This is for a hobby brand that sells model cars, helicopters and camera gimbals under its own label and has everything made under contract. They want a mini digital high-speed servo for tail rotors, gimbals and light steering. Their dealers complain of stripped teeth, wobbly output shafts and leads torn out by users.

They plan 30,000 a year, at no more than 12 dollars ex works.

**At 6 V**
- Running speed unloaded: 1,200 degrees a second (60 degrees in 0.05 s)
- Stall torque 0.226 N m; lasting torque 0.075 N m, which is 0.75 kg on a 10 mm horn
- At stall that horn also pushes the shaft sideways with 22.6 N
- Travel 60 degrees each way, with free play of 1 degree at most
- It must bear a stall against its own end stops, and being turned by hand
- Supply 4.8 to 6 V from the receiver, 9 W at most

**Where it works:** −10 to 50 °C, dusty but not wet.

**What it fits**
- A slot of 35.7 x 15.7 mm in a thin rail; well below the rail, 4 mm is free beyond one end for the lead
- Four screws on 42 x 7.5 mm, in rubber bushes with a 4.1 mm neck
- Room of 23 mm below the mounting face, and 15 mm above it to the shaft's top
- Shaft on the centre line, 8.75 mm from the slot's middle toward the lead
- Horns with a 25-tooth, 5.9 mm spline and an M3 screw
- Three 0.64 mm receiver pins at 2.54 mm; lead 200 mm

Mass at most 35 g with the lead.

The contract works has presses, milling, sliding-head lathes, plastics and rubber moulding (good to 0.1 mm), gear cutting (finest hob module 0.3), board assembly and plating. Around it are die casters, extruders, powder-metal and heat-treatment firms, and traders in motors, bearings and fasteners.

# The design

Heights are above the base. The lead end is the end where the lead leaves.

**1. Motor and ratio: speed and stall leave a narrow window**

An iron-cored rotor is too slow to start and reverse for a tail rotor, so I take a coreless motor of 12 x 15 mm: 30,000 rpm, 3.1 ohm, 3.6 mN m at 1.9 A. The 9 W limit allows 1.5 A at 6 V, which gives 2.8 mN m.
- Speed allows at most 30,000 / 200 rpm = 150:1.
- Stall needs at least 226 / (2.8 x 0.9⁴) = 123:1, at 90 percent a stage.

I choose 143:1, from 39/8, 38/9, 35/12 and 31/13. It gives 0.26 N m, and I size the teeth and stops for that.

**2. Four stages folded onto three axes**

Three stages would need 5.2:1 each. At module 0.4, even an 8-tooth last pinion then asks for a wheel of 42 x 0.4 = 16.8 mm, wider than the slot. So there are four stages.

Laid out in a row, they take 3 x 7.05 + 8.8 = 30 mm between the end axes, and 42 mm with the motor and output wheel added. That is too long. The first three stages all have 47 teeth at module 0.3, so they share one centre distance of 7.05 mm and can fold back. The first and third gears turn on one middle pin, and the second gear sits above the motor. Motor and output are then 15.85 mm apart.

The motor stands upright at the end away from the output. Lying down, it would need a right-angle stage, set by hand on every servo.

**3. Teeth that don't strip**

The last mesh carries 0.26 N m / 6.2 mm = 42 N. Over a 2.4 mm face at module 0.4, with a form factor of 0.3, that is about 146 MPa, more than twice what acetal bears. The third mesh sees more still: 23 N over 1.5 mm at module 0.3 gives about 170 MPa. The gears are therefore metal:
- The third wheel, the second and third pinions and the output gear are alloy steel.
- The first and second wheels carry 2 and 9 N; they and the motor pinion are free-cutting brass.

The pinions have 8 to 13 teeth, shifted by +0.5 against undercut, with shortened tips. The wheels take −0.5, which keeps the centre distances.

The middle pin is 1.2 mm. Taken as point loads between the bushes' middles, the tooth forces at stall bend it with about 120 N mm / 0.17 mm³ = 700 MPa, so it is hardened bearing steel, which bears over twice that. A 1.5 mm pin would leave only 0.37 mm of wall under the first pinion's teeth. The pin and the second gear's journals lie in bronze bushes; the first pinion is bronze, and the third has a bronze liner, so on this pin and these journals hard steel runs on bronze.

**4. One deck holds the centres**

Free play depends on the centre distances. If the last one is 0.1 mm wide, which is all the moulding promises, the teeth gain 2 x 0.1 x tan 20° = 0.07 mm, or 0.7 degrees at the output. A precision mould would cure that at a price this servo can't carry. Instead, the bearing and bush seats and the register between deck and gear cover are milled after moulding, to hold centres within 0.03 mm (0.04 at the motor).

The motor's 4.49 mm nose centres the deck in a 4.5 mm seat, so the first centre distance lies in one piece. The second gear's lower bush must sit directly over the motor pinion. Half a ring rises behind the pinion to carry it, and the second wheel's hollow hub goes over this bridge. The open half lets the first gear slide in.

**5. A shaft that doesn't wobble**

Plain bushes would wear into the play that dealers complain of, so the output has two ball bearings: 6 x 10 x 2.5 mm in the gear cover and 4 x 7 x 2 mm in the deck, 10.1 mm apart. The horn's 22.6 N acts 6.1 mm above the upper one. With the tooth force added in the worst direction for each, they carry about 59 and 36 N. A stall against the end stops puts about 56 N on the lower one. Their supplier is to confirm these loads. End play is 0.15 mm.

**6. Sensing and stopping**

A 5 kilohm potentiometer sits under the deck, centred in line with the lower bearing. A magnet and sensor chip would wear less but cost more. An elastic insert squeezed between its flatted shaft and the output gear takes up play and misalignment.

A lug under the output wheel meets a deck rib at 85 degrees each way, 25 beyond the commanded travel. At stall it presses with 0.26 N m / 4.6 mm = 57 N. That acts 1.5 mm above the deck on a buttressed root of about 2.6 x 4 mm, and bends it with some 12 MPa.

**7. An aluminium slice between mouldings**

The lasting torque takes about 0.42 A, so 0.42² x 3.1 = 0.55 W heats the winding, or about 0.65 W once its copper is hot. Nylon all round would trap that heat; a case milled from solid aluminium would break the price. Only the middle section, which grips the can, is aluminium 6063, and it is extruded so that most of its shape comes free. Both covers and the deck are glass-filled nylon 6.

The mounting tabs are part of the gear cover, 2.1 mm thick. The side force on the horn puts about 20 N on each mounting screw, and some 12 MPa in the tab. Even moist and warm, this nylon breaks only above 60 MPa, so the tab and the stop rib hold.

**8. Board and lead**

The board lies low beside the motor, pressed up against the aluminium by a foam pad. All eight wires are soldered into the board, with loops long enough to do it outside the case. The lead leaves through a bonded rubber grommet, whose inner flange bears on both end walls when someone pulls.

**Making, at 30,000 a year**
- Gear cover, deck, bottom cover: injection moulded; the first two then milled at seats and seam.
- Middle case: extruded, sawn, faced, bored, anodised.
- Wheels and pinions: turned from bar and hobbed; the steel pinions hardened and ground. The third pinion is made in two tooth thicknesses.
- Output gear: metal injection moulded, since spline, teeth, lug and D-shaped hole would otherwise each need cutting; then tapped, hardened, ground at the journals and nickel plated.
- Bushes and liner: turned and reamed. Drive insert and grommet: moulded.
- Label and pad: die-cut. Control board: four layers, placed and reflowed.
- Bought: motor, potentiometer, bearings, middle pin, screws, lead and plug.

**Assembly and service**
1. Press the pinions into their wheels, ream the first one's bore and bond the liner into the third. Press the insert into the output gear, the motor pinion onto its shaft, and the motor into the middle case, down to its ledge.
2. Fit the deck with two bushes, lower bearing and potentiometer; slide in the first gear and drop the middle pin through it.
3. Seat the deck on the motor's nose. Add the greased second gear, output gear and third gear.
4. Lower the gear cover, with its bearing and two bushes, over the shafts.
5. Solder the wires into the board below the case, fold it in with the grommet, solder the motor's two wires to their tags, and close the bottom cover.
6. Drive four 1.6 x 21 mm screws from below, set neutral and test. If the free play is over 1 degree, change the third gear for one with the thicker pinion and test again. Then label.

The same four screws open it for new gears. The motor is pressed in and stays with its case section.

**Check against the brief**
- Speed: 30,000 / 143.2 gives 1,257 degrees a second before drag; to be tested.
- Stall torque: 0.26 N m worked out against 0.226; met if the stages reach 90 percent, to be tested.
- Lasting torque up to 50 °C: I estimate a winding 26 °C warmer than its surroundings; to be tested.
- Side force of 22.6 N: to be confirmed by the bearings' supplier.
- Wobble: the 0.01 mm slip fits let the shaft's top move about 0.02 mm, before the bearings' own play; to be measured.
- Teeth at stall: 170 MPa in steel that yields above 600, and 9 N / (1 x 0.3 x 0.3 mm²) = 100 MPa in brass that yields at about 300: met. Shocks through the horn are to be tested.
- Supply down to 4.8 V, and cold down to −10 °C: to be tested.
- Free play: tooth backlash gives 0.6 degrees, and journal play brings my estimate to 0.9. With the last centre 0.03 mm wide it is about 1.1, so the third pinion comes in two sizes. The second has teeth 0.02 mm thicker, which takes off 0.02 mm / 6.2 mm, or 0.2 degrees, and leaves 0.9. Every servo that measures over 1 degree gets it. With the other centres wide too, some 0.14 degrees more, the worst one still keeps about 1.04: not met there. It needs a third size, thicker by another 0.02 mm, which isn't in the model yet.
- Travel: 60 degrees each way, with the stops at 85 and a potentiometer of 270 in all: met.
- End stops: met for a stall, if the supplier confirms the lower bearing's load; turning by hand is to be tested, since nothing limits that torque. A run into them at full speed can strip teeth, so the controller's program, which is no part of this design and must be ready before release, is to take no command beyond 60 degrees, and past them to brake with 1.5 A. I estimate the rotor at 0.22 g cm²; from 30,000 rpm, 2.8 mN m stops it within about 16 degrees at the output, of the 25 there are. With a heavy load on the horn this is to be tested.
- Power: 9 W only while the controller's program holds 1.5 A; to be tested. The board bears a stall for seconds, so the program also cuts off after 1 second.
- Slot: body 35.2 x 15.2 mm in 35.7 x 15.7, met. The grommet stands out 2.8 of the 4 mm left for the lead. The other 1.2 mm is only the lead's own thickness, so the grommet's boot must be shortened unless it bends with the lead. That end has to go in first, tilted; to be tried on the customer's rails.
- Height: 20.4 of 23 mm below the mounting face and 13.1 of 15 above, met.
- Screws on 42 x 7.5 mm in 4.1 mm eyes, shaft 8.75 mm from the middle, spline of 25 teeth and 5.9 mm, M3, plug for 0.64 mm pins at 2.54 mm, lead of about 200 mm: met.
- Mass: 29 g, met; the lead may add a gram or two, still under 35.
- Dust: lips back only parts of the case joints, and the shaft's hole leaves about 0.2 mm open at the spline's tips and 0.5 mm at its roots; to be tested.
- Pull on the lead: to be tested.
- Price: not costed; quotes must be set against the 12 dollars before release. The extruded middle, the moulded output gear and the seats milled in ordinary mouldings serve it.

design.py (build123d, millimetres) builds the pieces and their assembly, and ends with product, the parts list, where each made piece names the folder of its shop programs. Its other words: bodies: what moves as one, the first standing still; joins: how the copies of a body hold; joints: a tree, each at 0 in the pose drawn; couples: gears, screws, belts and cables; cables: drawn only; order: each copy with the way it comes from, and how far; show: about six seconds of the product at work; stands: false if it is held, hung or bolted down; mounted: what a wall, door or bench holds; yearly: how many are made in a year; spec: the ratings, loads, sizes and flows of such a product; drives: what moves each axis; tools: tool points with their payload; tolerances: datums, sizes and fits that matter, by piece. Part 1 of 2:

FILE: design.py
"""Mini digital high-speed servo, 29 g: coreless motor, four metal spur stages, two ball bearings."""
from collections import namedtuple
from functools import cache
from math import acos, cos, degrees, pi, radians, sin, tan

from build123d import *


# The case pieces and the board share one origin, under the middle of the body; y runs toward the lead.
# Turned pieces stand on z = 0 about their own axis. Names that end in _Z are heights above the base.

# Case
WIDTH, LENGTH, CORNER_R = 15.2, 35.2, 0.8
SLEEVE_Z, DECK_Z, COVER_Z = 4.0, 15.3, 18.3  # the three seams
WALL = 1.0
DRAFT, CORE_DRAFT, INNER_R = 1.0, 0.5, 0.3
ROOM_W, ROOM_L = WIDTH - 2 * WALL, LENGTH - 2 * WALL
LIP_T, LIP_H, LIP_PLAY = 0.8, 0.8, 0.1  # lips that enter the sleeve
REBATE, REBATE_H, REGISTER_PLAY = 0.15, 1.0, 0.02  # the milled register between deck and gear cover
SCREW_GRID = (11.2, 31.2)
SCREW_D, SCREW_HOLE_D, SCREW_PILOT_D, SCREW_BOSS_D = 1.6, 1.8, 1.35, 3.4
SCREW_HEAD_D, SCREW_HEAD_H, SCREW_PITCH = 2.8, 0.7, 0.5
CASE_SCREW_L, POT_SCREW_L, SCREW_TIP_ROOM = 21, 4, 0.6

# Gear cover
TAB_Z, TAB_T, TAB_LENGTH = 20.4, 2.1, 48.8
MOUNT_GRID, MOUNT_D, MOUNT_THROAT, THROAT_R = (7.5, 42), 4.1, 2.4, 0.3
SHOULDER_Z, RIDGE_Z, TAIL_Z, HUMP_Z, BOSS_Z = 23.7, 28.1, 22.8, 29.0, 29.5
HUMP_W, HUMP_FRONT, HUMP_REAR, HUMP_R = 12, -13.6, 3.4, 1.8
FRONT_LEAN, SIDE_LEAN = 26, 12
OUTPUT_Y, TURRET_D, BOSS_D, SHAFT_HOLE_D = 8.75, 13.8, 11.6, 6.3
CROWN_R, EDGE_R, BLEND_R, NECK_R = 0.6, 0.2, 0.4, 0.8
LABEL_W, LABEL_L, LABEL_R, LABEL_T, LABEL_Y, LABEL_PLAY = 9.8, 13.5, 1.2, 0.2, -5.6, 0.1
GEAR_ROOM_W, GEAR_ROOM_CORNER, GEAR_ROOM_R = 13.3, 4.5, 1.5
CEILING_Z, HUMP_CEILING_Z, HUMP_ROOM_REAR = 26.0, 27.7, 2.5
TURRET_ROOM_D, BUSH_BOSS_D, RIB_T = 13.0, 4.8, 0.8

# Gear train, 143:1. Each wheel takes the opposite shift of its pinion; the pinions have shortened tips
# Each gear's teeth are thinned by its backlash. With the play of the journals the output has 0.9 degrees of lost motion.
Gear = namedtuple("Gear", "module teeth shift outside backlash")
MOTOR_PINION, FIRST_WHEEL = Gear(0.3, 8, 0.5, 3.2, 0.025), Gear(0.3, 39, -0.5, 12.0, 0.025)
FIRST_PINION, SECOND_WHEEL = Gear(0.3, 9, 0.5, 3.5, 0.02), Gear(0.3, 38, -0.5, 11.7, 0.02)
SECOND_PINION, THIRD_WHEEL = Gear(0.3, 12, 0.5, 4.45, 0.015), Gear(0.3, 35, -0.5, 10.8, 0.015)
THIRD_PINION, OUTPUT_WHEEL = Gear(0.4, 13, 0.5, 6.35, 0.015), Gear(0.4, 31, -0.5, 12.8, 0.025)
THICK_THIRD_PINION = THIRD_PINION._replace(backlash=-0.005)  # the second size, for each servo that measures over 1 degree
PRESSURE_ANGLE = 20
MIDDLE_Y = OUTPUT_Y - THIRD_PINION.module * (THIRD_PINION.teeth + OUTPUT_WHEEL.teeth) / 2
MOTOR_Y = MIDDLE_Y - MOTOR_PINION.module * (MOTOR_PINION.teeth + FIRST_WHEEL.teeth) / 2

# Compound gears: a pinion's spigot is pressed through its wheel and stands out of it as a thrust nose
# The first and third gear run on the middle pin, and the second on its own two journals; hard steel runs on bronze throughout.
# Each gear floats by GEAR_FLOAT, and at the end of its float still passes its neighbour's face by 0.25.
PIN_D, RUNNING_PLAY, GEAR_FLOAT, NOSE_H, LEAD_IN = 1.2, 0.01, 0.2, 0.1, 0.1
GEAR_BORE_D, JOURNAL_D, JOURNAL_L, MIDDLE_PIN_L = PIN_D + RUNNING_PLAY, PIN_D - RUNNING_PLAY, 1.25, 10
PRESS = 0.02  # into the wheels and the mouldings
FIRST_Z, FIRST_WHEEL_B, FIRST_PINION_B, FIRST_SEAT_D = 18.4, 0.7, 1.9, 2.2
SECOND_Z, SECOND_WHEEL_B, SECOND_PINION_B, SECOND_SEAT_D = 22.3, 1.0, 2.05, 3.0
SECOND_WHEEL_Z, CUP_D, CUP_BORE_D, CUP_FLOOR = 19.65, 7.3, 6.2, 1.2
THIRD_WHEEL_B, THIRD_PINION_B, THIRD_SEAT_D = 1.5, 2.95, 4.4
THIRD_Z, THIRD_L = FIRST_Z + NOSE_H + FIRST_WHEEL_B + FIRST_PINION_B, THIRD_PINION_B + THIRD_WHEEL_B + NOSE_H
MOTOR_PINION_Z, MOTOR_PINION_B = 17.6, 2.1
CUP_H = SECOND_Z + NOSE_H + CUP_FLOOR - SECOND_WHEEL_Z
BUSH_SEAT_D, BUSH_L = 2.2, 1.4  # each bush is pressed to its seat's floor, and stands proud as a thrust face
LINER_D, LINER_PLAY = 3.0, 0.02  # the steel third pinion runs on a bronze liner, bonded so that its bore keeps its size
DECK_BUSH_Z, COVER_BUSH_Z = FIRST_Z - BUSH_L, THIRD_Z + THIRD_L + GEAR_FLOAT

# Output: the usual 25-tooth 5.9 mm servo spline, with an M3 hole for the horn's screw
SPLINE_TEETH, SPLINE_D, SPLINE_ROOT_D, SPLINE_LAND = 25, 5.9, 5.25, 0.12
SPLINE_TOP_Z, SPLINE_L, SPLINE_CROWN_D, SPLINE_CROWN_ANGLE = 33.5, 4.8, 5.0, 35
HORN_THREAD_D, HORN_THREAD_PITCH, HORN_THREAD_L, HORN_CORE_D = 3, 0.5, 5.0, 2.5
Bearing = namedtuple("Bearing", "bore outside width inner_land outer_land")
UPPER_BEARING, UPPER_BEARING_Z = Bearing(6, 10, 2.5, 7.0, 9.0), 26.15  # MR106
LOWER_BEARING, LOWER_BEARING_Z = Bearing(4, 7, 2.0, 4.9, 6.2), 16.3  # MR74
END_PLAY, UPPER_RELIEF_D, UPPER_RELIEF_H = 0.15, 8.6, 0.15
LOWER_JOURNAL_D, UPPER_JOURNAL_D = (bearing.bore - RUNNING_PLAY for bearing in (LOWER_BEARING, UPPER_BEARING))  # a slip fit: only the outer rings are pressed
OUTPUT_WHEEL_Z, OUTPUT_WHEEL_B, COLLAR_D, STEM_D = 21.25, 2.4, 6.4, 4.8
COLLAR_Z = UPPER_BEARING_Z - END_PLAY
STOP_LUG_W, STOP_LUG_R, STOP_GAP = 1.6, 5.4, 0.3  # a lug under the wheel
TRAVEL, HARD_STOP = 60, 85  # each way: by command, and until the lug meets the deck's ribs

# Drive insert: an elastic sleeve, squeezed between a D hole in the output gear and the potentiometer's flatted shaft
Flatted = namedtuple("Flatted", "diameter over_flat")
POT_SHAFT, INSERT_SEAT = Flatted(1.5, 1.15), Flatted(2.7, 2.4)
INSERT_L, INSERT_SQUEEZE = 3.0, 0.08  # it is drawn free: so much larger outside, and smaller inside

# Motor, 12 x 15 coreless. Its can stands on a ledge in the sleeve, whose flat clocks the brush cap; its nose centres the deck
MOTOR_D, MOTOR_L, MOTOR_FACE_Z, MOTOR_PRESS = 12, 15, 16.2, 0.05  # the seat is open on one side, and springs
MOTOR_NOSE_D, MOTOR_NOSE_H, MOTOR_NOSE_PLAY, MOTOR_GAP = 4.5, 1.0, 0.01, 0.2
MOTOR_SHAFT_D, MOTOR_KNURL_D, MOTOR_KNURL_TEETH, MOTOR_KNURL_W, MOTOR_KNURL_L = 1.0, 1.04, 6, 0.06, 1.6  # its ridges bite into the pinion's bore
MOTOR_CAP, MOTOR_CAP_H, MOTOR_CAP_PLAY = Flatted(10.6, 9.8), 3.5, 0.2
MOTOR_STEP_Y, MOTOR_STEP_H, MOTOR_TAG_X, MOTOR_TAG_L, MOTOR_TAG_Z = 2.5, 1.5, 2.2, 1.5, 2.1
MOTOR_LEDGE_Z = MOTOR_FACE_Z - MOTOR_L + MOTOR_CAP_H

# Potentiometer
POT_D, POT_H, POT_FACE_Z, POT_FACE_GAP = 8.4, 3.6, 15.2, 0.2  # only its ears seat
POT_NOSE_D, POT_NOSE_H, POT_PLAY = 6.0, 0.8, 0.04  # its nose centres in line with the lower bearing
POT_EAR_RADIUS, POT_EAR_ANGLE, POT_EAR_D, POT_EAR_T = 5.9, 70, 3.2, 0.6
POT_LUG_X, POT_LUG_PITCH, POT_LUG_L = 2.2, 1.6, 1.0
POT_BACK_Z = POT_FACE_Z - POT_H

# Gear deck
DECK_T, SPINE_W, SPINE_Z, BEARING_BOSS_D = 1.2, 5.2, MOTOR_FACE_Z + MOTOR_GAP, 9.0
BRIDGE_D, BRIDGE_BORE_D, BRIDGE_CAP_D, BRIDGE_Z, BRIDGE_REACH = 5.8, 4.2, 3.9, 20.0, 0.5
BRIDGE_TOP_Z, FIRST_GEAR_SLIDE = SECOND_Z - NOSE_H, 1.0  # the first gear comes down beside the bridge, and slides under it
STOP_RIB_X, STOP_RIB_W, STOP_RIB_BACK = 3.8, 2.6, 3.0
REGISTER_Y, SIDE_LIP_Y, SIDE_LIP_L = 10.5, 6, 4

# Middle case
SLEEVE_INSET = 0.1  # the covers stand proud of it all round
SLEEVE_ROOM_W, SLEEVE_ROOM_L = ROOM_W - 2 * SLEEVE_INSET, ROOM_L - 2 * SLEEVE_INSET
LIP_ROOT_T = LIP_T + LIP_PLAY + SLEEVE_INSET
SEAT_OPENING, LUG_D, PORT_OPENING, BEAD_D, BEAD_Y, SECTION_R = 60, 3.8, 1.3, 1.6, 10.5, 0.4

# Bottom cover
RELIEF, RELIEF_H, RELIEF_R, BASE_EDGE_R = 3.8, 0.9, 1.2, 0.3
FLOOR_T, END_LIP_L = 0.9, 6.0
LEDGE_X, LEDGE_YS, LEDGE_GAP = 5.8, (-1, 11.5), 0.15  # four ribs trap the board under the sleeve

# Board, pad, grommet and lead
BOARD_T, BOARD_W, BOARD_FRONT, BOARD_REAR, BOARD_GAP, BOARD_R = 1.0, 12.8, -2.6, 15.5, 0.3, 0.6
BOARD_Z = SLEEVE_Z - BOARD_T
PAD_W, PAD_L, PAD_T, PAD_Y, PAD_R = 5, 5, 3, 9.9, 0.5
LEAD_HOLE_PITCH, LEAD_HOLE_Y, MOTOR_HOLE_X, MOTOR_HOLE_Y, POT_HOLE_X, POT_HOLE_Y = 1.7, 13.7, 4.9, 2.7, 4.7, 10.2
CORE_D, MOTOR_WIRE_D, POT_WIRE_D = 1.2, 0.8, 0.6  # over the insulation; the conductors are 0.5, 0.4 and 0.3
LEAD_HOLE_D, MOTOR_HOLE_D, POT_HOLE_D = 0.8, 0.7, 0.6  # plated holes for the stripped ends
LEAD_Z = BOARD_Z - CORE_D / 2
NOTCH_W, NOTCH_H, GROMMET_FLANGE, GROMMET_BOOT_L, GROMMET_R = 4.8, 3.0, 0.8, 2.0, 0.5
GROMMET_SQUEEZE, GROMMET_GRIP = 0.4, 0.2  # it is drawn free: higher than its notch, and with a slot narrower than the lead
ANCHOR_W, ANCHOR_H, ANCHOR_Z = 7.0, 3.0, 2.0  # its inner flange takes a pull on the lead into both end walls
PLUG_W, PLUG_L, PLUG_T, PLUG_PITCH = 7.9, 14, 2.6, 2.54  # three-way servo socket for 0.64 mm square pins
CONTACT_W, CONTACT_L, PLUG_NOSE = 1.6, 11, 0.8
PLUG_AT = (-13.5, 13, PLUG_T / 2)

ON_BASE = (Align.CENTER, Align.CENTER, Align.MIN)
HANGING = (Align.CENTER, Align.CENTER, Align.MAX)
HEAD_DOWN = Rotation(180, 0, 0)
DECK_BUSHES = [Pos(0, MIDDLE_Y, DECK_BUSH_Z), Pos(0, MOTOR_Y, SECOND_Z - BUSH_L)]
COVER_BUSHES = [Pos(0, y, COVER_BUSH_Z + BUSH_L) * HEAD_DOWN for y in (MIDDLE_Y, MOTOR_Y)]

# Seats for bearings, bushes and the motor's nose are cored small, and cut to size with the register.
# A precision mould would hold them to 0.02 by itself; this one holds 0.1
Seat = namedtuple("Seat", "y diameter mouth floor")
LOWER_SEAT = Seat(OUTPUT_Y, LOWER_BEARING.outside - PRESS, COVER_Z, LOWER_BEARING_Z)
UPPER_SEAT = Seat(OUTPUT_Y, UPPER_BEARING.outside - PRESS, CEILING_Z, UPPER_BEARING_Z + UPPER_BEARING.width)
NOSE_SEAT = Seat(MOTOR_Y, MOTOR_NOSE_D, SPINE_Z, SPINE_Z + MOTOR_NOSE_H)
DECK_BUSH_SEATS = [Seat(MIDDLE_Y, BUSH_SEAT_D, COVER_Z, DECK_BUSH_Z), Seat(MOTOR_Y, BUSH_SEAT_D, BRIDGE_TOP_Z, SECOND_Z - BUSH_L)]
COVER_BUSH_SEATS = [Seat(y, BUSH_SEAT_D, CEILING_Z, COVER_BUSH_Z + BUSH_L) for y in (MIDDLE_Y, MOTOR_Y)]


def slope(angle):
    return tan(radians(angle))


def level(z):
    return Plane.XY.offset(z)


def polar(radius, angle):
    return radius * cos(radians(angle)), radius * sin(radians(angle))


def toothed(gear):
    """The outline of an involute gear, with a tooth on +X."""
    pitch, alpha = gear.module * gear.teeth / 2, radians(PRESSURE_ANGLE)
    base, tip = pitch * cos(alpha), gear.outside / 2
    root = pitch - gear.module * (1.25 - gear.shift)
    start = max(base, root)
    thickness = gear.module * (pi / 2 + 2 * gear.shift * tan(alpha)) - gear.backlash

    def half_angle(radius):
        roll = acos(min(base / radius, 1))
        return degrees(thickness / (2 * pitch) + tan(alpha) - alpha - tan(roll) + roll)

    step = 360 / gear.teeth
    with BuildLine() as tooth:
        for side in (-1, 1):
            ThreePointArc(*(polar(r, side * half_angle(r)) for r in (start, (start + tip) / 2, tip)))
            if root < start:
                Line(*(polar(r, side * half_angle(start)) for r in (root, start)))
        ThreePointArc(*(polar(tip, side * half_angle(tip)) for side in (-1, 0, 1)))
        ThreePointArc(*(polar(root, a) for a in (half_angle(start), step / 2, step - half_angle(start))))
    with BuildSketch() as outline:
        make_face([edge.rotate(Axis.Z, k * step) for k in range(gear.teeth) for edge in tooth.edges()])
    return outline.sketch


def flatted(size, grow=0.0):
    """A round with one flat, on +X."""
    with BuildSketch() as outline:
        Circle((size.diameter + grow) / 2)
        with Locations((size.over_flat - (size.diameter - grow) / 2, 0)):
            Rectangle(size.diameter, size.diameter, align=(Align.MIN, Align.CENTER), mode=Mode.SUBTRACT)
    return outline.sketch


def seat_bore(seat):
    """A flat-bottomed seat with its lead-in."""
    with BuildPart() as bore:
        with Locations(Plane((0, seat.y, seat.mouth), z_dir=(0, 0, seat.floor - seat.mouth))):
            Cylinder(seat.diameter / 2, abs(seat.floor - seat.mouth), align=ON_BASE)
            Cone(seat.diameter / 2 + LEAD_IN, seat.diameter / 2, 2 * LEAD_IN, align=ON_BASE)
    return bore.part


def footprint(z):
    with BuildSketch(level(z)) as outline:
        RectangleRounded(WIDTH, LENGTH, CORNER_R)
    return outline.sketch


def gear_room(z, inset=0.0):
    """The room round the gears: its corners are cut off for the case screws."""
    with BuildSketch(level(z)) as room:
        Rectangle(GEAR_ROOM_W, ROOM_L)
        chamfer(room.vertices(), GEAR_ROOM_CORNER)
        fillet(room.vertices(), GEAR_ROOM_R)
        if inset:
            offset(amount=-inset)
    return room.sketch


def hump_section(z, inset=0.0):
    drop = HUMP_Z - z
    front = HUMP_FRONT - drop * slope(FRONT_LEAN) + inset / cos(radians(FRONT_LEAN))
    rear = HUMP_ROOM_REAR + drop * slope(DRAFT) if inset else HUMP_REAR + drop * slope(SIDE_LEAN)
    with BuildSketch(level(z)) as section:
        with Locations((0, (front + rear) / 2)):
            RectangleRounded(HUMP_W + 2 * (drop * slope(SIDE_LEAN) - inset), rear - front, HUMP_R - inset)
    return section.sketch


def roof(drop=0.0):
    """The cover's side view: a long slope toward the motor, and a steep one toward the lead."""
    with BuildSketch(Plane.YZ) as side:
        Polygon((-LENGTH / 2, COVER_Z), (LENGTH / 2, COVER_Z), (LENGTH / 2, TAIL_Z - drop * 1.2),
                (OUTPUT_Y, RIDGE_Z - drop), (-LENGTH / 2, SHOULDER_Z - drop), align=None)
        fillet(side.vertices().sort_by(Axis.Y)[-1], CROWN_R)
    return side.sketch


@cache
def cover_skin():
    """The gear cover's outside, solid."""
    # hump and turret flow into each other at a neck, and are blended into the roof
    with BuildPart() as hump:
        loft([hump_section(TAIL_Z), hump_section(HUMP_Z)], ruled=True)
        with Locations(Location((0, OUTPUT_Y, HUMP_Z), -90)):
            Cone(TURRET_D / 2 + (HUMP_Z - TAIL_Z) * slope(SIDE_LEAN), TURRET_D / 2, HUMP_Z - TAIL_Z, align=HANGING)
        fillet(hump.edges(Select.NEW).filter_by(lambda e: TAIL_Z + 1 < e.center().Z < HUMP_Z - 1 and abs(e.center().X) > 1), NECK_R)
        fillet(hump.faces().sort_by(Axis.Z)[-1].edges(), CROWN_R)
    with BuildPart() as skin:
        extrude(roof(), amount=WIDTH, both=True)
        add(hump.part)
        fillet(skin.edges(Select.NEW).filter_by(lambda e: e.center().Z > TAIL_Z + 0.01), BLEND_R)
        extrude(footprint(TAB_Z), amount=BOSS_Z - TAB_Z, taper=DRAFT, mode=Mode.INTERSECT)
        slopes = skin.faces().filter_by(GeomType.PLANE).filter_by(lambda f: 0.8 < f.normal_at().Z < 0.99)
        fillet(slopes.edges().filter_by(lambda e: abs(e.center().X) > WIDTH / 2 - 0.2 or abs(e.center().Y) > LENGTH / 2 - 0.3), EDGE_R)
        with BuildSketch(level(HUMP_Z)):
            with Locations((0, OUTPUT_Y)):
                Circle(BOSS_D / 2)
        extrude(amount=BOSS_Z - HUMP_Z)
        fillet(skin.edges().group_by(Axis.Z)[-1], EDGE_R)
        # both tabs, each with two open eyes
        with BuildSketch(level(TAB_Z)):
            RectangleRounded(WIDTH, TAB_LENGTH, CORNER_R)
        extrude(amount=TAB_T, taper=DRAFT)
        with BuildSketch(level(TAB_Z)) as eyes:
            with GridLocations(*MOUNT_GRID, 2, 2):
                Circle(MOUNT_D / 2)
            with GridLocations(MOUNT_GRID[0], TAB_LENGTH, 2, 2):
                Rectangle(MOUNT_THROAT, TAB_LENGTH - MOUNT_GRID[1])
            with GridLocations(0, TAB_LENGTH + 2 * WALL, 1, 2):
                Rectangle(WIDTH, 2 * WALL)
            fillet(eyes.vertices().filter_by(lambda v: abs(abs(abs(v.X) - MOUNT_GRID[0] / 2) - MOUNT_THROAT / 2) < 0.01), THROAT_R)
        extrude(amount=TAB_T, mode=Mode.SUBTRACT)
        extrude(footprint(TAB_Z), amount=COVER_Z - TAB_Z)
        with BuildSketch(level(HUMP_Z)):
            with Locations((0, LABEL_Y)):
                RectangleRounded(LABEL_W + 2 * LABEL_PLAY, LABEL_L + 2 * LABEL_PLAY, LABEL_R + LABEL_PLAY)
        extrude(amount=-LABEL_T, mode=Mode.SUBTRACT)
    return skin.part


@cache
def cover_hollow():
    """All that the core forms in the gear cover."""
    with BuildPart() as hump_room:
        loft([hump_section(SHOULDER_Z - 2 * WALL, WALL), hump_section(HUMP_CEILING_Z, WALL)], ruled=True)
        fillet(hump_room.edges().group_by(Axis.Z)[-1], INNER_R)
    with BuildPart() as drafted:
        loft([gear_room(COVER_Z), gear_room(HUMP_Z, (HUMP_Z - COVER_Z) * slope(CORE_DRAFT))], ruled=True)
    with BuildPart() as hollow:
        extrude(roof(WALL), amount=WIDTH, both=True)
        with Locations((0, OUTPUT_Y, CEILING_Z)):
            Cone(TURRET_ROOM_D / 2 + (CEILING_Z - TAB_Z) * slope(SIDE_LEAN / 2), TURRET_ROOM_D / 2, CEILING_Z - TAB_Z, align=HANGING)
        split(bisect_by=level(CEILING_Z), keep=Keep.BOTTOM)
        add(hump_room.part)
        add(drafted.part, mode=Mode.INTERSECT)
        # bosses for the two pin bushes, tied to each other and to the bearing's housing
        with BuildSketch(level(CEILING_Z)):
            with Locations((0, MOTOR_Y), (0, MIDDLE_Y)):
                Circle(BUSH_BOSS_D / 2)
            with Locations((0, MOTOR_Y)):
                Rectangle(RIB_T, MIDDLE_Y - MOTOR_Y, align=(Align.CENTER, Align.MIN))
            with Locations((0, MIDDLE_Y)):
                Rectangle(BUSH_BOSS_D, BUSH_BOSS_D, align=(Align.CENTER, Align.MIN))
        extrude(amount=HUMP_Z - CEILING_Z, mode=Mode.SUBTRACT)
        for seat in (*COVER_BUSH_SEATS, UPPER_SEAT):
            add(seat_bore(seat))
        # a relief over the upper bearing's inner ring, and the shaft's hole
        with Locations((0, OUTPUT_Y, UPPER_SEAT.floor)):
            Cylinder(UPPER_RELIEF_D / 2, UPPER_RELIEF_H, align=ON_BASE)
            Cylinder(SHAFT_HOLE_D / 2, BOSS_Z - UPPER_SEAT.floor, align=ON_BASE)
        extrude(gear_room(COVER_Z, -REBATE), amount=REBATE_H)
        with Locations((0, 0, COVER_Z)):
            with GridLocations(*SCREW_GRID, 2, 2):
                Cylinder(SCREW_PILOT_D / 2, RELIEF_H + CASE_SCREW_L + SCREW_TIP_ROOM - COVER_Z, align=ON_BASE)
                Cone(SCREW_HOLE_D / 2, SCREW_PILOT_D / 2, 3 * LEAD_IN, align=ON_BASE)
    return hollow.part


def make_gear_cover():
    with BuildPart() as cover:
        add(cover_skin())
        add(cover_hollow(), mode=Mode.SUBTRACT)
    return cover.part


@cache
def deck_hollow():
    """All that the core forms under the deck."""
    plate_z = COVER_Z - DECK_T
    with BuildPart() as hollow:
        with BuildSketch(level(DECK_Z)) as room:
            Rectangle(ROOM_W, ROOM_L)
            with GridLocations(ROOM_W, ROOM_L, 2, 2):
                RectangleRounded(2 * (SCREW_BOSS_D - WALL / 2), 2 * (SCREW_BOSS_D - WALL / 2), SCREW_BOSS_D / 2, mode=Mode.SUBTRACT)
        extrude(amount=plate_z - DECK_Z)
        fillet(hollow.edges().group_by(Axis.Z)[-1], INNER_R)
        # a spine joins the three seats, and stays clear of the motor's face
        with BuildSketch(level(plate_z)):
            with Locations((0, (MOTOR_Y + OUTPUT_Y) / 2)):
                SlotCenterToCenter(OUTPUT_Y - MOTOR_Y, SPINE_W, rotation=90)
            with Locations((0, MOTOR_Y)):
                Circle(MOTOR_NOSE_D / 2 + 1.5 * WALL)
        extrude(amount=SPINE_Z - plate_z, mode=Mode.SUBTRACT)
        with BuildSketch(level(plate_z)):
            with Locations((0, OUTPUT_Y)):
                Circle(BEARING_BOSS_D / 2)
                Rectangle(2 * POT_EAR_RADIUS, POT_EAR_D - WALL, rotation=POT_EAR_ANGLE)
        extrude(amount=POT_FACE_Z + POT_FACE_GAP - plate_z, mode=Mode.SUBTRACT)
        with Locations((0, OUTPUT_Y, DECK_Z)):
            Cylinder(POT_NOSE_D / 2, LOWER_BEARING_Z - DECK_Z, align=ON_BASE)
        add(seat_bore(NOSE_SEAT))
        with Locations((0, MOTOR_Y, NOSE_SEAT.floor)):
            Cone(BRIDGE_BORE_D / 2, BRIDGE_CAP_D / 2, BRIDGE_Z - NOSE_SEAT.floor, align=ON_BASE)
        with Locations((0, 0, DECK_Z)):
            with GridLocations(*SCREW_GRID, 2, 2):
                Cylinder(SCREW_HOLE_D / 2, COVER_Z - DECK_Z, align=ON_BASE)
    return hollow.part


def stop_rib():
    """Its face lies flat against the output's lug at the end of the travel; its back follows the first wheel as a buttress."""
    with BuildSketch() as rib:
        with Locations((STOP_RIB_X, STOP_RIB_BACK)):
            Rectangle(STOP_RIB_W, OUTPUT_Y - STOP_RIB_BACK, align=(Align.MIN, Align.MIN))
        with Locations((0, MIDDLE_Y + FIRST_GEAR_SLIDE)):
            Circle(FIRST_WHEEL.outside / 2 + LEAD_IN, mode=Mode.SUBTRACT)
        with Locations(Location((0, OUTPUT_Y), 90 - HARD_STOP)):
            Rectangle(2 * WIDTH, STOP_LUG_W, mode=Mode.SUBTRACT)
        fillet(rib.vertices(), EDGE_R)
    return rib.sketch


def make_gear_deck():
    with BuildPart() as deck:
        extrude(footprint(DECK_Z), amount=COVER_Z - DECK_Z)
        # the bridge: half a ring behind the motor pinion carries the second gear's lower bush
        with BuildSketch(level(COVER_Z)):
            with Locations((0, MOTOR_Y)):
                Circle(BRIDGE_D / 2)
            split(bisect_by=Plane.XZ.offset(-MOTOR_Y - BRIDGE_REACH), keep=Keep.TOP)
        extrude(amount=BRIDGE_TOP_Z - STOP_GAP - COVER_Z, taper=CORE_DRAFT)
        with BuildSketch(level(BRIDGE_Z)):
            with Locations((0, MOTOR_Y)):
                Circle(BRIDGE_CAP_D / 2)
        extrude(amount=BRIDGE_TOP_Z - BRIDGE_Z)
        add(deck_hollow(), mode=Mode.SUBTRACT)
        # registers that enter both ends of the gear cover's rebate
        with BuildSketch(level(COVER_Z)):
            add(gear_room(0, REGISTER_PLAY - REBATE))
            add(gear_room(0, REGISTER_PLAY - REBATE + LIP_T), mode=Mode.SUBTRACT)
            Rectangle(WIDTH, 2 * REGISTER_Y, mode=Mode.SUBTRACT)
        extrude(amount=LIP_H)
        chamfer(deck.faces().filter_by(Plane.XY).filter_by_position(Axis.Z, COVER_Z + LIP_H - 0.01, COVER_Z + LIP_H + 0.01).edges(), 2 * LEAD_IN)
        # lips that enter the sleeve, and only keep the deck from turning about the motor's nose
        with BuildSketch(level(DECK_Z - LIP_H)):
            with Locations((0, SIDE_LIP_Y)):
                with GridLocations(SLEEVE_ROOM_W - 2 * LIP_PLAY - LIP_T, 0, 2, 1):
                    Rectangle(LIP_T, SIDE_LIP_L)
        extrude(amount=LIP_H)
        chamfer(deck.faces().filter_by(Plane.XY).group_by(Axis.Z)[0].edges(), 2 * LEAD_IN)
        with BuildSketch(level(DECK_Z)):
            with Locations((0, SIDE_LIP_Y)):
                with GridLocations(ROOM_W - LIP_ROOT_T, 0, 2, 1):
                    Rectangle(LIP_ROOT_T, SIDE_LIP_L)
        extrude(amount=COVER_Z - DECK_T - DECK_Z)
        # two ribs stop the output's lug
        with BuildSketch(level(COVER_Z)):
            add(stop_rib())
            mirror(about=Plane.YZ)
        extrude(amount=OUTPUT_WHEEL_Z - STOP_GAP - COVER_Z)
        # posts for the potentiometer's ears
        with Locations((0, OUTPUT_Y, POT_BACK_Z + POT_EAR_T)):
            with PolarLocations(POT_EAR_RADIUS, 2, POT_EAR_ANGLE):
                Cylinder(POT_EAR_D / 2, COVER_Z - DECK_T - POT_BACK_Z - POT_EAR_T, align=ON_BASE)
                Cylinder(SCREW_PILOT_D / 2, POT_SCREW_L + SCREW_TIP_ROOM - POT_EAR_T, align=ON_BASE, mode=Mode.SUBTRACT)
        for seat in (LOWER_SEAT, *DECK_BUSH_SEATS):
            add(seat_bore(seat), mode=Mode.SUBTRACT)
    return deck.part


def sleeve_section():
    """The extruded section: a ring round the motor that opens toward the end wall, and four open screw ports."""
    with BuildSketch() as voids:
        Rectangle(SLEEVE_ROOM_W, SLEEVE_ROOM_L)
        with Locations((0, MOTOR_Y)):
            Circle(MOTOR_D / 2 + WALL, mode=Mode.SUBTRACT)
        with GridLocations(*SCREW_GRID, 2, 2):
            Circle(LUG_D / 2, mode=Mode.SUBTRACT)
        with Locations((0, BEAD_Y)):  # two beads hold the board down
            with GridLocations(SLEEVE_ROOM_W, 0, 2, 1):
                Circle(BEAD_D / 2, mode=Mode.SUBTRACT)
        fillet(voids.vertices().filter_by(lambda v: is_corner(voids.sketch, v)), SECTION_R)
        with Locations((0, MOTOR_Y)):
            add(flatted(MOTOR_CAP, 2 * MOTOR_CAP_PLAY), rotation=90)
            Polygon((0, 0), *(polar(MOTOR_D / 2 + 2 * WALL, -90 + k * SEAT_OPENING / 2) for k in (-1, 0, 1)), align=None)
        for x, y in ((1, 1), (1, -1), (-1, 1), (-1, -1)):
            with Locations(Location((x * SCREW_GRID[0] / 2, y * SCREW_GRID[1] / 2), -y * (90 + x * 45))):
                Circle(SCREW_HOLE_D / 2)
                Rectangle(LUG_D / 2 + 0.5, PORT_OPENING, align=(Align.MIN, Align.CENTER))
    with BuildSketch() as section:
        RectangleRounded(WIDTH - 2 * SLEEVE_INSET, LENGTH - 2 * SLEEVE_INSET, CORNER_R)
        add(voids.sketch, mode=Mode.SUBTRACT)
        fillet(section.vertices().filter_by(lambda v: is_corner(section.sketch, v)), SECTION_R * 0.75)
    return section.sketch


def is_corner(sketch, vertex):
    ways = [edge % end for edge in sketch.edges() for end in (0, 1) if ((edge @ end) - Vector(vertex)).length < 1e-5]
    return len(ways) == 2 and abs(ways[0].dot(ways[1])) < 0.999


def make_middle_case():
    with BuildPart() as sleeve:
        with BuildSketch(level(SLEEVE_Z)):
            add(sleeve_section())
        extrude(amount=DECK_Z - SLEEVE_Z)
        with Locations((0, MOTOR_Y, DECK_Z)):  # the motor's seat, bored down to its ledge, with a lead-in
            Cylinder((MOTOR_D - MOTOR_PRESS) / 2, DECK_Z - MOTOR_LEDGE_Z, align=HANGING, mode=Mode.SUBTRACT)
            Cone((MOTOR_D - MOTOR_PRESS) / 2, MOTOR_D / 2 + 3 * LEAD_IN, 3 * LEAD_IN, align=HANGING, mode=Mode.SUBTRACT)
    return sleeve.part


@cache
def tray_skin():
    """The bottom cover's outside, solid: its corners are relieved for the screw heads."""
    with BuildPart() as skin:
        extrude(footprint(SLEEVE_Z), amount=-SLEEVE_Z, taper=DRAFT)
        fillet(skin.edges().group_by(Axis.Z)[0], BASE_EDGE_R)
        with BuildSketch():
            with GridLocations(WIDTH, LENGTH, 2, 2):
                RectangleRounded(2 * RELIEF, 2 * RELIEF, RELIEF_R)
        extrude(amount=RELIEF_H, taper=5 * DRAFT, mode=Mode.SUBTRACT)
    return skin.part


def make_bottom_cover():
    with BuildPart() as hollow:
        with BuildSketch(level(SLEEVE_Z)):
            Rectangle(ROOM_W, ROOM_L)
            with GridLocations(ROOM_W, ROOM_L, 2, 2):
                boss = ROOM_W - SCREW_GRID[0] + SCREW_BOSS_D
                RectangleRounded(boss, boss, SCREW_BOSS_D / 2, mode=Mode.SUBTRACT)
        extrude(amount=FLOOR_T - SLEEVE_Z, taper=CORE_DRAFT)
        with BuildSketch(level(FLOOR_T)):
            with GridLocations(WIDTH, LENGTH, 2, 2):
                RectangleRounded(2 * (RELIEF + FLOOR_T), 2 * (RELIEF + FLOOR_T), RELIEF_R + FLOOR_T)
        extrude(amount=RELIEF_H, mode=Mode.SUBTRACT)
        fillet(hollow.edges().group_by(Axis.Z)[0], INNER_R)
    with BuildPart() as tray:
        add(tray_skin())
        add(hollow.part, mode=Mode.SUBTRACT)
        with Locations((0, 0, SLEEVE_Z)):
            with GridLocations(*SCREW_GRID, 2, 2):
                Hole(SCREW_HOLE_D / 2)
        # a lip that enters the sleeve at the motor end
        with Locations((0, -SLEEVE_ROOM_L / 2 + LIP_PLAY + LIP_T / 2, SLEEVE_Z)):
            Box(END_LIP_L, LIP_T, LIP_H, align=ON_BASE)
        chamfer(tray.edges().group_by(Axis.Z)[-1], 2 * LEAD_IN)
        with Locations((0, (LIP_ROOT_T - ROOM_L) / 2, FLOOR_T)):
            Box(END_LIP_L, LIP_ROOT_T, SLEEVE_Z - FLOOR_T, align=ON_BASE)
        # ribs under the board's edges
        with Locations(*((0, y, FLOOR_T) for y in LEDGE_YS)):
            with GridLocations(ROOM_W / 2 + LEDGE_X, 0, 2, 1):
                Box(ROOM_W / 2 - LEDGE_X, RIB_T, BOARD_Z - LEDGE_GAP - FLOOR_T, align=ON_BASE)
        # notch for the grommet
        with BuildSketch(Plane.XZ.offset(-LENGTH / 2)):
            with Locations((0, SLEEVE_Z)):
                RectangleRounded(NOTCH_W, 2 * NOTCH_H, GROMMET_R)
        extrude(amount=1.5 * WALL, mode=Mode.SUBTRACT)
    return tray.part


def make_label():
    with BuildPart() as label:
        with BuildSketch():
            RectangleRounded(LABEL_W, LABEL_L, LABEL_R)
        extrude(amount=LABEL_T)
    return label.part


def make_motor_pinion():
    with BuildPart() as pinion:
        extrude(toothed(MOTOR_PINION), amount=MOTOR_PINION_B)
        Hole(MOTOR_SHAFT_D / 2)
    return pinion.part


def spigot_pinion(gear, face_width, spigot_d, seat_l):
    """A solid pinion that stands on its spigot."""
    with BuildPart() as pinion:
        Cylinder(spigot_d / 2, seat_l + NOSE_H, align=ON_BASE)
        chamfer(pinion.edges().group_by(Axis.Z)[0], LEAD_IN, LEAD_IN / 2)
        with BuildSketch(level(seat_l + NOSE_H)):
            add(toothed(gear))
        extrude(amount=face_width)
    return pinion.part


def make_first_pinion():
    with BuildPart() as pinion:
        add(spigot_pinion(FIRST_PINION, FIRST_PINION_B, FIRST_SEAT_D + PRESS, FIRST_WHEEL_B))
        Hole(GEAR_BORE_D / 2)
    return pinion.part


def make_second_pinion():
    """One piece with its two journals, so that the gear is carried on both sides and cannot cock."""
    with BuildPart() as pinion:
        Cylinder(JOURNAL_D / 2, NOSE_H + CUP_FLOOR + SECOND_PINION_B + 2 * JOURNAL_L, align=ON_BASE)
        chamfer(pinion.edges().filter_by(GeomType.CIRCLE), LEAD_IN)
        with Locations((0, 0, JOURNAL_L)):
            add(spigot_pinion(SECOND_PINION, SECOND_PINION_B, SECOND_SEAT_D + PRESS, CUP_FLOOR))
    return pinion.part


def make_third_pinion(gear=THIRD_PINION):
    """The second size is the same piece, made with THICK_THIRD_PINION."""
    with BuildPart() as pinion:
        add(spigot_pinion(gear, THIRD_PINION_B, THIRD_SEAT_D + PRESS, THIRD_WHEEL_B))
        Hole(LINER_D / 2)
    return pinion.part


def make_gear_liner():
    with BuildPart() as liner:
        Cylinder((LINER_D - LINER_PLAY) / 2, THIRD_L, align=ON_BASE)
        chamfer(liner.edges().group_by(Axis.Z)[-1], LEAD_IN)
        Hole(GEAR_BORE_D / 2)
    return liner.part


def flat_wheel(gear, face_width, seat_d):
    with BuildPart() as wheel:
        extrude(toothed(gear), amount=face_width)
        with Locations((0, 0, face_width)):
            CounterSinkHole(seat_d / 2, seat_d / 2 + LEAD_IN, counter_sink_angle=90)
    return wheel.part


def make_first_wheel():
    return flat_wheel(FIRST_WHEEL, FIRST_WHEEL_B, FIRST_SEAT_D)


def make_third_wheel():
    return flat_wheel(THIRD_WHEEL, THIRD_WHEEL_B, THIRD_SEAT_D)


def make_second_wheel():
    """Its raised hub is a cup that goes over the deck's bridge."""
    with BuildPart() as wheel:
        extrude(toothed(SECOND_WHEEL), amount=SECOND_WHEEL_B)
        Cylinder(CUP_D / 2, CUP_H, align=ON_BASE)
        chamfer(wheel.edges().group_by(Axis.Z)[-1], 2 * LEAD_IN)
        Cylinder(CUP_BORE_D / 2, CUP_H - CUP_FLOOR, align=ON_BASE, mode=Mode.SUBTRACT)
        with Locations((0, 0, CUP_H)):
            CounterSinkHole(SECOND_SEAT_D / 2, SECOND_SEAT_D / 2 + LEAD_IN, counter_sink_angle=90)
    return wheel.part


def spline_outline(drop):
    """Triangular serrations, which grow by the draft from the top down."""
    grow, step = drop * slope(CORE_DRAFT), 360 / SPLINE_TEETH
    tip, root = SPLINE_D / 2 - SPLINE_L * slope(CORE_DRAFT) / 2 + grow, SPLINE_ROOT_D / 2 + grow
    land = degrees(SPLINE_LAND / SPLINE_D)
    tooth = ((root, land - step / 2), (tip, -land), (tip, land), (root, step / 2 - land))
    with BuildSketch(level(SPLINE_TOP_Z - LOWER_BEARING_Z - drop)) as outline:
        Polygon(*(polar(r, k * step + a) for k in range(SPLINE_TEETH) for r, a in tooth), align=None)
    return outline.sketch


def output_skin(stock=0.0):
    """The output gear without its holes; stock, with draft, is left on both journals."""
    stem, wheel = LOWER_BEARING.width, OUTPUT_WHEEL_Z - LOWER_BEARING_Z
    journal, top = COLLAR_Z - LOWER_BEARING_Z, SPLINE_TOP_Z - LOWER_BEARING_Z
    lower_r, upper_r = LOWER_JOURNAL_D / 2 + stock, UPPER_JOURNAL_D / 2 + stock
    lean = slope(CORE_DRAFT) if stock else 0
    with BuildPart() as skin:
        loft([spline_outline(SPLINE_L), spline_outline(0)], ruled=True)
        with Locations((0, 0, top)):
            Cone(SPLINE_CROWN_D / 2 + SPLINE_L * slope(SPLINE_CROWN_ANGLE), SPLINE_CROWN_D / 2, SPLINE_L, align=HANGING, mode=Mode.INTERSECT)
        with BuildSketch(Plane.XZ):
            Polygon((0, 0), (LOWER_JOURNAL_D / 2 - 2 * LEAD_IN, 0), (lower_r, 3 * LEAD_IN + 1.5 * stock), (lower_r + stem * lean, stem),
                    (STEM_D / 2, stem), (STEM_D / 2 + (wheel - stem) * slope(CORE_DRAFT), wheel),
                    (COLLAR_D / 2 + (journal - wheel) * slope(CORE_DRAFT), wheel), (COLLAR_D / 2, journal),
                    (upper_r + UPPER_BEARING.width * lean, journal), (upper_r, top - SPLINE_L), (0, top - SPLINE_L), align=None)
        revolve(axis=Axis.Z)
        with BuildSketch(level(wheel)):
            add(toothed(OUTPUT_WHEEL))
        extrude(amount=OUTPUT_WHEEL_B)
        with BuildSketch(level(wheel)):  # the stop lug
            RectangleRounded(STOP_LUG_R, STOP_LUG_W, EDGE_R, align=(Align.MIN, Align.CENTER))
        extrude(amount=COVER_Z + STOP_GAP - OUTPUT_WHEEL_Z)
    return skin.part


def output_cores():
    """The moulded bore from the top, and the D hole for the drive insert that meets it from below."""
    top = SPLINE_TOP_Z - LOWER_BEARING_Z
    with BuildPart() as bore:
        with Locations((0, 0, top)):
            Cone(HORN_CORE_D / 2 - (top - INSERT_L) * slope(CORE_DRAFT), HORN_CORE_D / 2, top - INSERT_L, align=HANGING)
    with BuildPart() as key:
        extrude(flatted(INSERT_SEAT), amount=INSERT_L)
    return bore.part, key.part


def make_output_gear():
    with BuildPart() as gear:
        add(output_skin())
        add(output_cores(), mode=Mode.SUBTRACT)
        with Locations((0, 0, SPLINE_TOP_Z - LOWER_BEARING_Z)):
            CounterSinkHole(HORN_THREAD_D / 2, HORN_THREAD_D / 2 + LEAD_IN, HORN_THREAD_L, 90)
            Hole(HORN_CORE_D / 2, HORN_THREAD_L + 3 * HORN_THREAD_PITCH)
    return gear.part


def insert_hole():
    with BuildPart() as hole:
        extrude(flatted(POT_SHAFT, -INSERT_SQUEEZE), amount=INSERT_L)
        Cone(POT_SHAFT.diameter / 2 + 2 * LEAD_IN, POT_SHAFT.diameter / 2 - 5 * LEAD_IN, 7 * LEAD_IN, align=ON_BASE)
    return hole.part


def make_drive_insert():
    """Its squeeze leaves no play between output and sensor, and it gives to the little that they are out of line."""
    with BuildPart() as insert:
        extrude(flatted(INSERT_SEAT, INSERT_SQUEEZE), amount=INSERT_L)
        chamfer(insert.edges().group_by(Axis.Z)[-1], 2 * LEAD_IN)
        add(insert_hole(), mode=Mode.SUBTRACT)
    return insert.part


def make_pin_bush():
    """It stands on its buried end."""
    with BuildPart() as bush:
        Cylinder((BUSH_SEAT_D + PRESS) / 2, BUSH_L, align=ON_BASE)
        with Locations((0, 0, BUSH_L)):
            CounterSinkHole(PIN_D / 2, PIN_D / 2 + LEAD_IN, counter_sink_angle=90)
    return bush.part


def board_outline():
    """It follows the motor's brush cap at one end, and passes the two screw bosses at the other."""
    with BuildSketch() as outline:
        with Locations((0, BOARD_FRONT)):
            Rectangle(BOARD_W, BOARD_REAR - BOARD_FRONT, align=(Align.CENTER, Align.MIN))
        with Locations((0, MOTOR_Y)):
            Circle(MOTOR_CAP.diameter / 2 + BOARD_GAP, mode=Mode.SUBTRACT)
        notch = ROOM_W - SCREW_GRID[0] + SCREW_BOSS_D + BOARD_GAP
        with Locations((-ROOM_W / 2, ROOM_L / 2), (ROOM_W / 2, ROOM_L / 2)):
            RectangleRounded(notch, notch, (SCREW_BOSS_D + BOARD_GAP) / 2, mode=Mode.SUBTRACT)
        fillet([v for v in outline.vertices() if is_corner(outline.sketch, v)], BOARD_R / 2)
    return outline.sketch


def make_control_board():
    with BuildPart() as board:
        extrude(board_outline(), amount=BOARD_T)
        with Locations((POT_HOLE_X, POT_HOLE_Y)):
            with GridLocations(0, POT_LUG_PITCH, 1, 3):
                Hole(POT_HOLE_D / 2)
        with Locations((0, MOTOR_HOLE_Y)):
            with GridLocations(2 * MOTOR_HOLE_X, 0, 2, 1):
                Hole(MOTOR_HOLE_D / 2)
        with Locations((0, LEAD_HOLE_Y)):
            with GridLocations(LEAD_HOLE_PITCH, 0, 3, 1):
                Hole(LEAD_HOLE_D / 2)
    return board.part


def make_board_pad():
    """Drawn free: it is squeezed by 30%, and holds the board up against the sleeve."""
    with BuildPart() as pad:
        with BuildSketch():
            RectangleRounded(PAD_W, PAD_L, PAD_R)
        extrude(amount=PAD_T)
    return pad.part


def grommet_skin():
    """Its origin lies in the middle of the notch, at the case's outer face."""
    with BuildPart() as skin:
        with BuildSketch(Plane.XZ):
            RectangleRounded(NOTCH_W, NOTCH_H + GROMMET_SQUEEZE, GROMMET_R)
        extrude(amount=WALL + SLEEVE_INSET)
        with BuildSketch(Plane.XZ.offset(WALL + SLEEVE_INSET), Plane.XZ.offset(-GROMMET_FLANGE)):
            RectangleRounded(NOTCH_W + 2 * GROMMET_R, NOTCH_H + GROMMET_SQUEEZE, GROMMET_R)
        extrude(amount=GROMMET_FLANGE)
        with BuildSketch(Plane.XZ.offset(WALL + SLEEVE_INSET)):
            with Locations((0, ANCHOR_Z - SLEEVE_Z + NOTCH_H / 2)):
                RectangleRounded(ANCHOR_W, ANCHOR_H, GROMMET_R, align=(Align.CENTER, Align.MIN))
        extrude(amount=GROMMET_FLANGE)
        with BuildSketch(Plane.XZ.offset(-GROMMET_FLANGE)):
            RectangleRounded(NOTCH_W, NOTCH_H, 2 * GROMMET_R)
        extrude(amount=-GROMMET_BOOT_L)
    return skin.part


def lead_slot():
    with BuildSketch(Plane.XZ) as slot:
        with Locations((0, LEAD_Z - SLEEVE_Z + NOTCH_H / 2)):
            SlotCenterToCenter(2 * CORE_D, CORE_D - GROMMET_GRIP)
    return slot.sketch


def make_grommet():
    with BuildPart() as grommet:
        add(grommet_skin())
        extrude(lead_slot(), amount=NOTCH_W, both=True, mode=Mode.SUBTRACT)
    return grommet.part


# Bought parts


def make_motor_can():
    """Steel can, brush cap with two solder tags, and the fixed inner magnet. The front face is z = 0."""
    can_l = MOTOR_L - MOTOR_CAP_H
    with BuildPart() as can:
        Cylinder(MOTOR_D / 2, can_l, align=HANGING)
        chamfer(can.edges().filter_by(GeomType.CIRCLE), 0.15)
        Cylinder((MOTOR_NOSE_D - MOTOR_NOSE_PLAY) / 2, MOTOR_NOSE_H, align=ON_BASE)
        chamfer(can.edges().group_by(Axis.Z)[-1], 0.2)
        with BuildSketch(level(-can_l)):
            add(flatted(MOTOR_CAP), rotation=90)
        extrude(amount=-MOTOR_CAP_H)
        with Locations((0, MOTOR_STEP_Y, -MOTOR_L)):
            Box(MOTOR_D, MOTOR_D, MOTOR_STEP_H, align=(Align.CENTER, Align.MIN, Align.MIN), mode=Mode.SUBTRACT)
        with Locations((0, MOTOR_STEP_Y + MOTOR_TAG_L / 2, MOTOR_TAG_Z - MOTOR_FACE_Z)):
            with GridLocations(2 * MOTOR_TAG_X, 0, 2, 1):
                Box(1.2, MOTOR_TAG_L, 0.3, align=ON_BASE)
        with BuildSketch(Plane.XZ):  # the air gap and the commutator's room
            Polygon((0, MOTOR_NOSE_H), (0, -14), (0.53, -14), (0.53, -13), (2, -13), (2, -11), (5.4, -11), (5.4, -1), (4.3, -1), (4.3, -9.4),
                    (0.53, -9.4), (0.53, MOTOR_NOSE_H), align=None)
        revolve(axis=Axis.Z, mode=Mode.SUBTRACT)
    return can.part


def make_motor_rotor():
    """Shaft with its knurled end, commutator and the self-supporting winding cup."""
    shaft, end = MOTOR_SHAFT_D / 2, MOTOR_PINION_Z + MOTOR_PINION_B - MOTOR_FACE_Z
    with BuildPart() as rotor:
        with BuildSketch(Plane.XZ):
            Polygon((0, end), (0, -13.95), (shaft, -13.95), (shaft, -12.95), (1.1, -12.95), (1.1, -10.6), (5.15, -10.6), (5.15, -1.4),
                    (4.55, -1.4), (4.55, -9.8), (1.1, -9.8), (1.1, -9.45), (shaft, -9.45), (shaft, end), align=None)
        revolve(axis=Axis.Z)
        chamfer(rotor.edges().group_by(Axis.Z)[-1], LEAD_IN)
        with BuildSketch(level(end - MOTOR_PINION_B)):
            with PolarLocations(shaft, MOTOR_KNURL_TEETH):
                Rectangle(shaft, MOTOR_KNURL_W)
            Circle(MOTOR_KNURL_D / 2, mode=Mode.INTERSECT)
        extrude(amount=MOTOR_KNURL_L)
    return rotor.part


def make_pot_body():
    """Its front face is z = 0; two ears and three solder lugs stand at its back."""
    with BuildPart() as body:
        Cylinder(POT_D / 2, POT_H, align=HANGING)
        Cylinder((POT_NOSE_D - POT_PLAY) / 2, POT_NOSE_H, align=ON_BASE)
        chamfer(body.edges().group_by(Axis.Z)[-1], 0.2)
        with BuildSketch(level(-POT_H)):
            SlotCenterToCenter(2 * POT_EAR_RADIUS, POT_EAR_D, rotation=POT_EAR_ANGLE)
            with PolarLocations(POT_EAR_RADIUS, 2, POT_EAR_ANGLE):
                Circle(SCREW_HOLE_D / 2, mode=Mode.SUBTRACT)
        extrude(amount=POT_EAR_T)
        with Locations((POT_LUG_X, 0, -POT_H)):
            with GridLocations(0, POT_LUG_PITCH, 1, 3):
                Box(0.3, 0.9, POT_LUG_L, align=HANGING)
        with Locations((0, 0, POT_NOSE_H)):
            Hole((POT_SHAFT.diameter + POT_PLAY) / 2, POT_H)
    return body.part


def make_pot_shaft():
    flats_z = LOWER_BEARING_Z - POT_FACE_Z - 2 * LEAD_IN
    with BuildPart() as shaft:
        with BuildSketch(level(flats_z)):
            Circle(POT_SHAFT.diameter / 2)
        extrude(amount=POT_NOSE_H - POT_H - flats_z)
        with BuildSketch(level(flats_z)):
            add(flatted(POT_SHAFT))
        extrude(amount=INSERT_L)
        chamfer(shaft.edges().group_by(Axis.Z)[-1], 0.2)
    return shaft.part


def ring(inside, outside, width):
    with BuildPart() as part:
        Cylinder(outside / 2, width, align=ON_BASE)
        Hole(inside / 2)
        chamfer(part.edges().filter_by(GeomType.CIRCLE), 0.08)
    return part.part


def make_inner_ring(bearing):
    return ring(bearing.bore, bearing.inner_land, bearing.width)

def make_outer_ring(bearing):
    with BuildPart() as outer:
        add(ring(bearing.outer_land, bearing.outside, bearing.width))
        with BuildSketch(level(0.4)):
            Circle(bearing.outer_land / 2)
            Circle(bearing.inner_land / 2 + 0.02, mode=Mode.SUBTRACT)
        extrude(amount=bearing.width - 0.8)
    return outer.part


def make_middle_pin():
    with BuildPart() as pin:
        Cylinder(PIN_D / 2, MIDDLE_PIN_L, align=ON_BASE)
        chamfer(pin.edges().filter_by(GeomType.CIRCLE), LEAD_IN)
    return pin.part


def make_screw(length):
    """Thread-forming, with a low cross-recessed pan head."""
    with BuildPart() as screw:
        Cylinder(SCREW_HEAD_D / 2, SCREW_HEAD_H, align=ON_BASE)
        fillet(screw.edges().group_by(Axis.Z)[-1], 0.4)
        Cylinder(SCREW_D / 2, length, align=HANGING)
        chamfer(screw.edges().group_by(Axis.Z)[0], 0.25)
        with BuildSketch(level(SCREW_HEAD_H)):
            Rectangle(1.6, 0.4)
            Rectangle(0.4, 1.6)
        extrude(amount=-0.55, mode=Mode.SUBTRACT)
    return screw.part


def make_plug_housing():
    """The lead enters at y = 0 and the pins at the far end; a rib on the signal side is the key."""
    with BuildPart() as housing:
        with Locations((0, -PLUG_L / 2)):
            Box(PLUG_W, PLUG_L, PLUG_T)
            chamfer(housing.edges().filter_by(Axis.Y).group_by(Axis.Z)[0], 0.5)
            with Locations((PLUG_W / 2 + 0.4, 0, PLUG_T / 2)):
                Box(0.8, PLUG_L, 0.8, align=HANGING)
        with GridLocations(PLUG_PITCH, 0, 3, 1):
            Box(CONTACT_W, PLUG_L - PLUG_NOSE, CONTACT_W, align=(Align.CENTER, Align.MAX, Align.CENTER), mode=Mode.SUBTRACT)
            Box(0.9, PLUG_L, 0.9, align=(Align.CENTER, Align.MAX, Align.CENTER), mode=Mode.SUBTRACT)
            with Locations((0, -PLUG_L / 2, PLUG_T / 2)):  # windows for the contacts' latches
                Box(1.2, 2.5, PLUG_T, mode=Mode.SUBTRACT)
    return housing.part


def make_plug_contact():
    with BuildPart() as contact:
        with BuildSketch(Plane.XZ):
            Rectangle(CONTACT_W, CONTACT_W)
            Rectangle(0.64, 0.64, mode=Mode.SUBTRACT)
        extrude(amount=CONTACT_L)
    return contact.part


def meshing(gear, toward, gap=False):
    """The turn about Z that points a tooth, or a gap, toward the mating gear."""
    return toward + gap * 180 / gear.teeth


if __name__ == "__main__":
    bush, case_screw, pot_screw, contact = make_pin_bush(), make_screw(CASE_SCREW_L), make_screw(POT_SCREW_L), make_plug_contact()
    assembly = Compound(children=[
        Location() * make_middle_case(),  # Middle case-1
        Location() * make_gear_cover(),  # Gear cover-1
        Location() * make_gear_deck(),  # Gear deck-1
        Location() * make_bottom_cover(),  # Bottom cover-1
        Pos(0, LABEL_Y, HUMP_Z - LABEL_T) * make_label(),  # Label-1
        Pos(0, MOTOR_Y, MOTOR_FACE_Z) * make_motor_can(),  # Motor can-1
        Pos(0, MOTOR_Y, MOTOR_FACE_Z) * make_motor_rotor(),  # Motor rotor-1
        Location((0, MOTOR_Y, MOTOR_PINION_Z), meshing(MOTOR_PINION, 90)) * make_motor_pinion(),  # Motor pinion-1
        Location((0, MIDDLE_Y, FIRST_Z + NOSE_H), meshing(FIRST_WHEEL, -90, True)) * make_first_wheel(),  # First wheel-1
        Location((0, MIDDLE_Y, FIRST_Z), meshing(FIRST_PINION, -90)) * make_first_pinion(),  # First pinion-1
        Location((0, MOTOR_Y, SECOND_WHEEL_Z), meshing(SECOND_WHEEL, 90, True)) * make_second_wheel(),  # Second wheel-1
        Location((0, MOTOR_Y, SECOND_Z - JOURNAL_L), meshing(SECOND_PINION, 90)) * make_second_pinion(),  # Second pinion-1
        Location((0, MIDDLE_Y, THIRD_Z + THIRD_PINION_B + THIRD_WHEEL_B), meshing(THIRD_WHEEL, -90, True)) * HEAD_DOWN * make_third_wheel(),  # Third wheel-1
        Location((0, MIDDLE_Y, THIRD_Z + THIRD_L), meshing(THIRD_PINION, 90)) * HEAD_DOWN * make_third_pinion(),  # Third pinion-1
        Pos(0, MIDDLE_Y, THIRD_Z) * make_gear_liner(),  # Gear liner-1
        Location((0, OUTPUT_Y, LOWER_BEARING_Z), 90) * make_output_gear(),  # Output gear-1
        Location((0, OUTPUT_Y, LOWER_BEARING_Z), 90) * make_drive_insert(),  # Drive insert-1
        Pos(0, MIDDLE_Y, DECK_BUSH_Z) * make_middle_pin(),  # Middle pin-1
        *[place * bush for place in DECK_BUSHES + COVER_BUSHES],  # Pin bush
        Pos(0, OUTPUT_Y, UPPER_BEARING_Z) * make_inner_ring(UPPER_BEARING),  # Upper bearing inner ring-1
        Pos(0, OUTPUT_Y, UPPER_BEARING_Z) * make_outer_ring(UPPER_BEARING),  # Upper bearing outer ring-1
        Pos(0, OUTPUT_Y, LOWER_BEARING_Z) * make_inner_ring(LOWER_BEARING),  # Lower bearing inner ring-1
        Pos(0, OUTPUT_Y, LOWER_BEARING_Z) * make_outer_ring(LOWER_BEARING),  # Lower bearing outer ring-1
        Pos(0, OUTPUT_Y, POT_FACE_Z) * make_pot_body(),  # Potentiometer body-1
        Location((0, OUTPUT_Y, POT_FACE_Z), 90) * make_pot_shaft(),  # Potentiometer shaft-1
        *[Pos(0, OUTPUT_Y, POT_BACK_Z) * at * HEAD_DOWN * pot_screw for at in PolarLocations(POT_EAR_RADIUS, 2, POT_EAR_ANGLE)],  # Potentiometer screw
        Pos(0, 0, BOARD_Z) * make_control_board(),  # Control board-1
        Pos(0, PAD_Y, FLOOR_T) * make_board_pad(),  # Board pad-1
        Pos(0, LENGTH / 2, SLEEVE_Z - NOTCH_H / 2) * make_grommet(),  # Grommet-1
        *[Pos(0, 0, RELIEF_H) * at * HEAD_DOWN * case_screw for at in GridLocations(*SCREW_GRID, 2, 2)],  # Case screw
        Pos(PLUG_AT) * make_plug_housing(),  # Plug housing-1
        *[Pos(PLUG_AT) * Pos(k * PLUG_PITCH, CONTACT_L + PLUG_NOSE - PLUG_L) * contact for k in (-1, 0, 1)],  # Plug contact
    ])


def lead_core(k):
    """Core k of the flat lead (-1 signal, 0 plus, 1 ground): about 200 mm from the grommet to the plug."""
    def beside(x, y, z, heading, pitch=CORE_D, rise=0.0):
        across, along = polar(k * pitch, heading - 90), polar(1, heading)
        return ["case", [x + across[0], y + across[1], z], [*along, rise]]
    (x, y, z), floor = PLUG_AT, CORE_D / 2
    return [beside(0, LEAD_HOLE_Y, LEAD_Z, 90, LEAD_HOLE_PITCH), beside(0, LENGTH / 2 - WALL, LEAD_Z, 90), beside(0, LENGTH / 2 + 3, LEAD_Z, 90),
            beside(-0.4, 29.5, 5, 80, rise=0.1), beside(2.8, 39, 4.5, 77, rise=-0.1), beside(3.5, 52, 3.5, 90), beside(5, 72, 2.5, 80),
            beside(10, 99, floor, 90), beside(1, 108, floor, 180), beside(-8, 99, floor, -90), beside(1, 66, floor, -88),
            beside(-1.2, 45.5, floor, -104), beside(-5.2, 36.5, floor, -120), beside(x, y + 6, z, -90),
            beside(x, y + 1, z, -90, PLUG_PITCH), beside(x, y + CONTACT_L + PLUG_NOSE - PLUG_L, z, -90, PLUG_PITCH)]
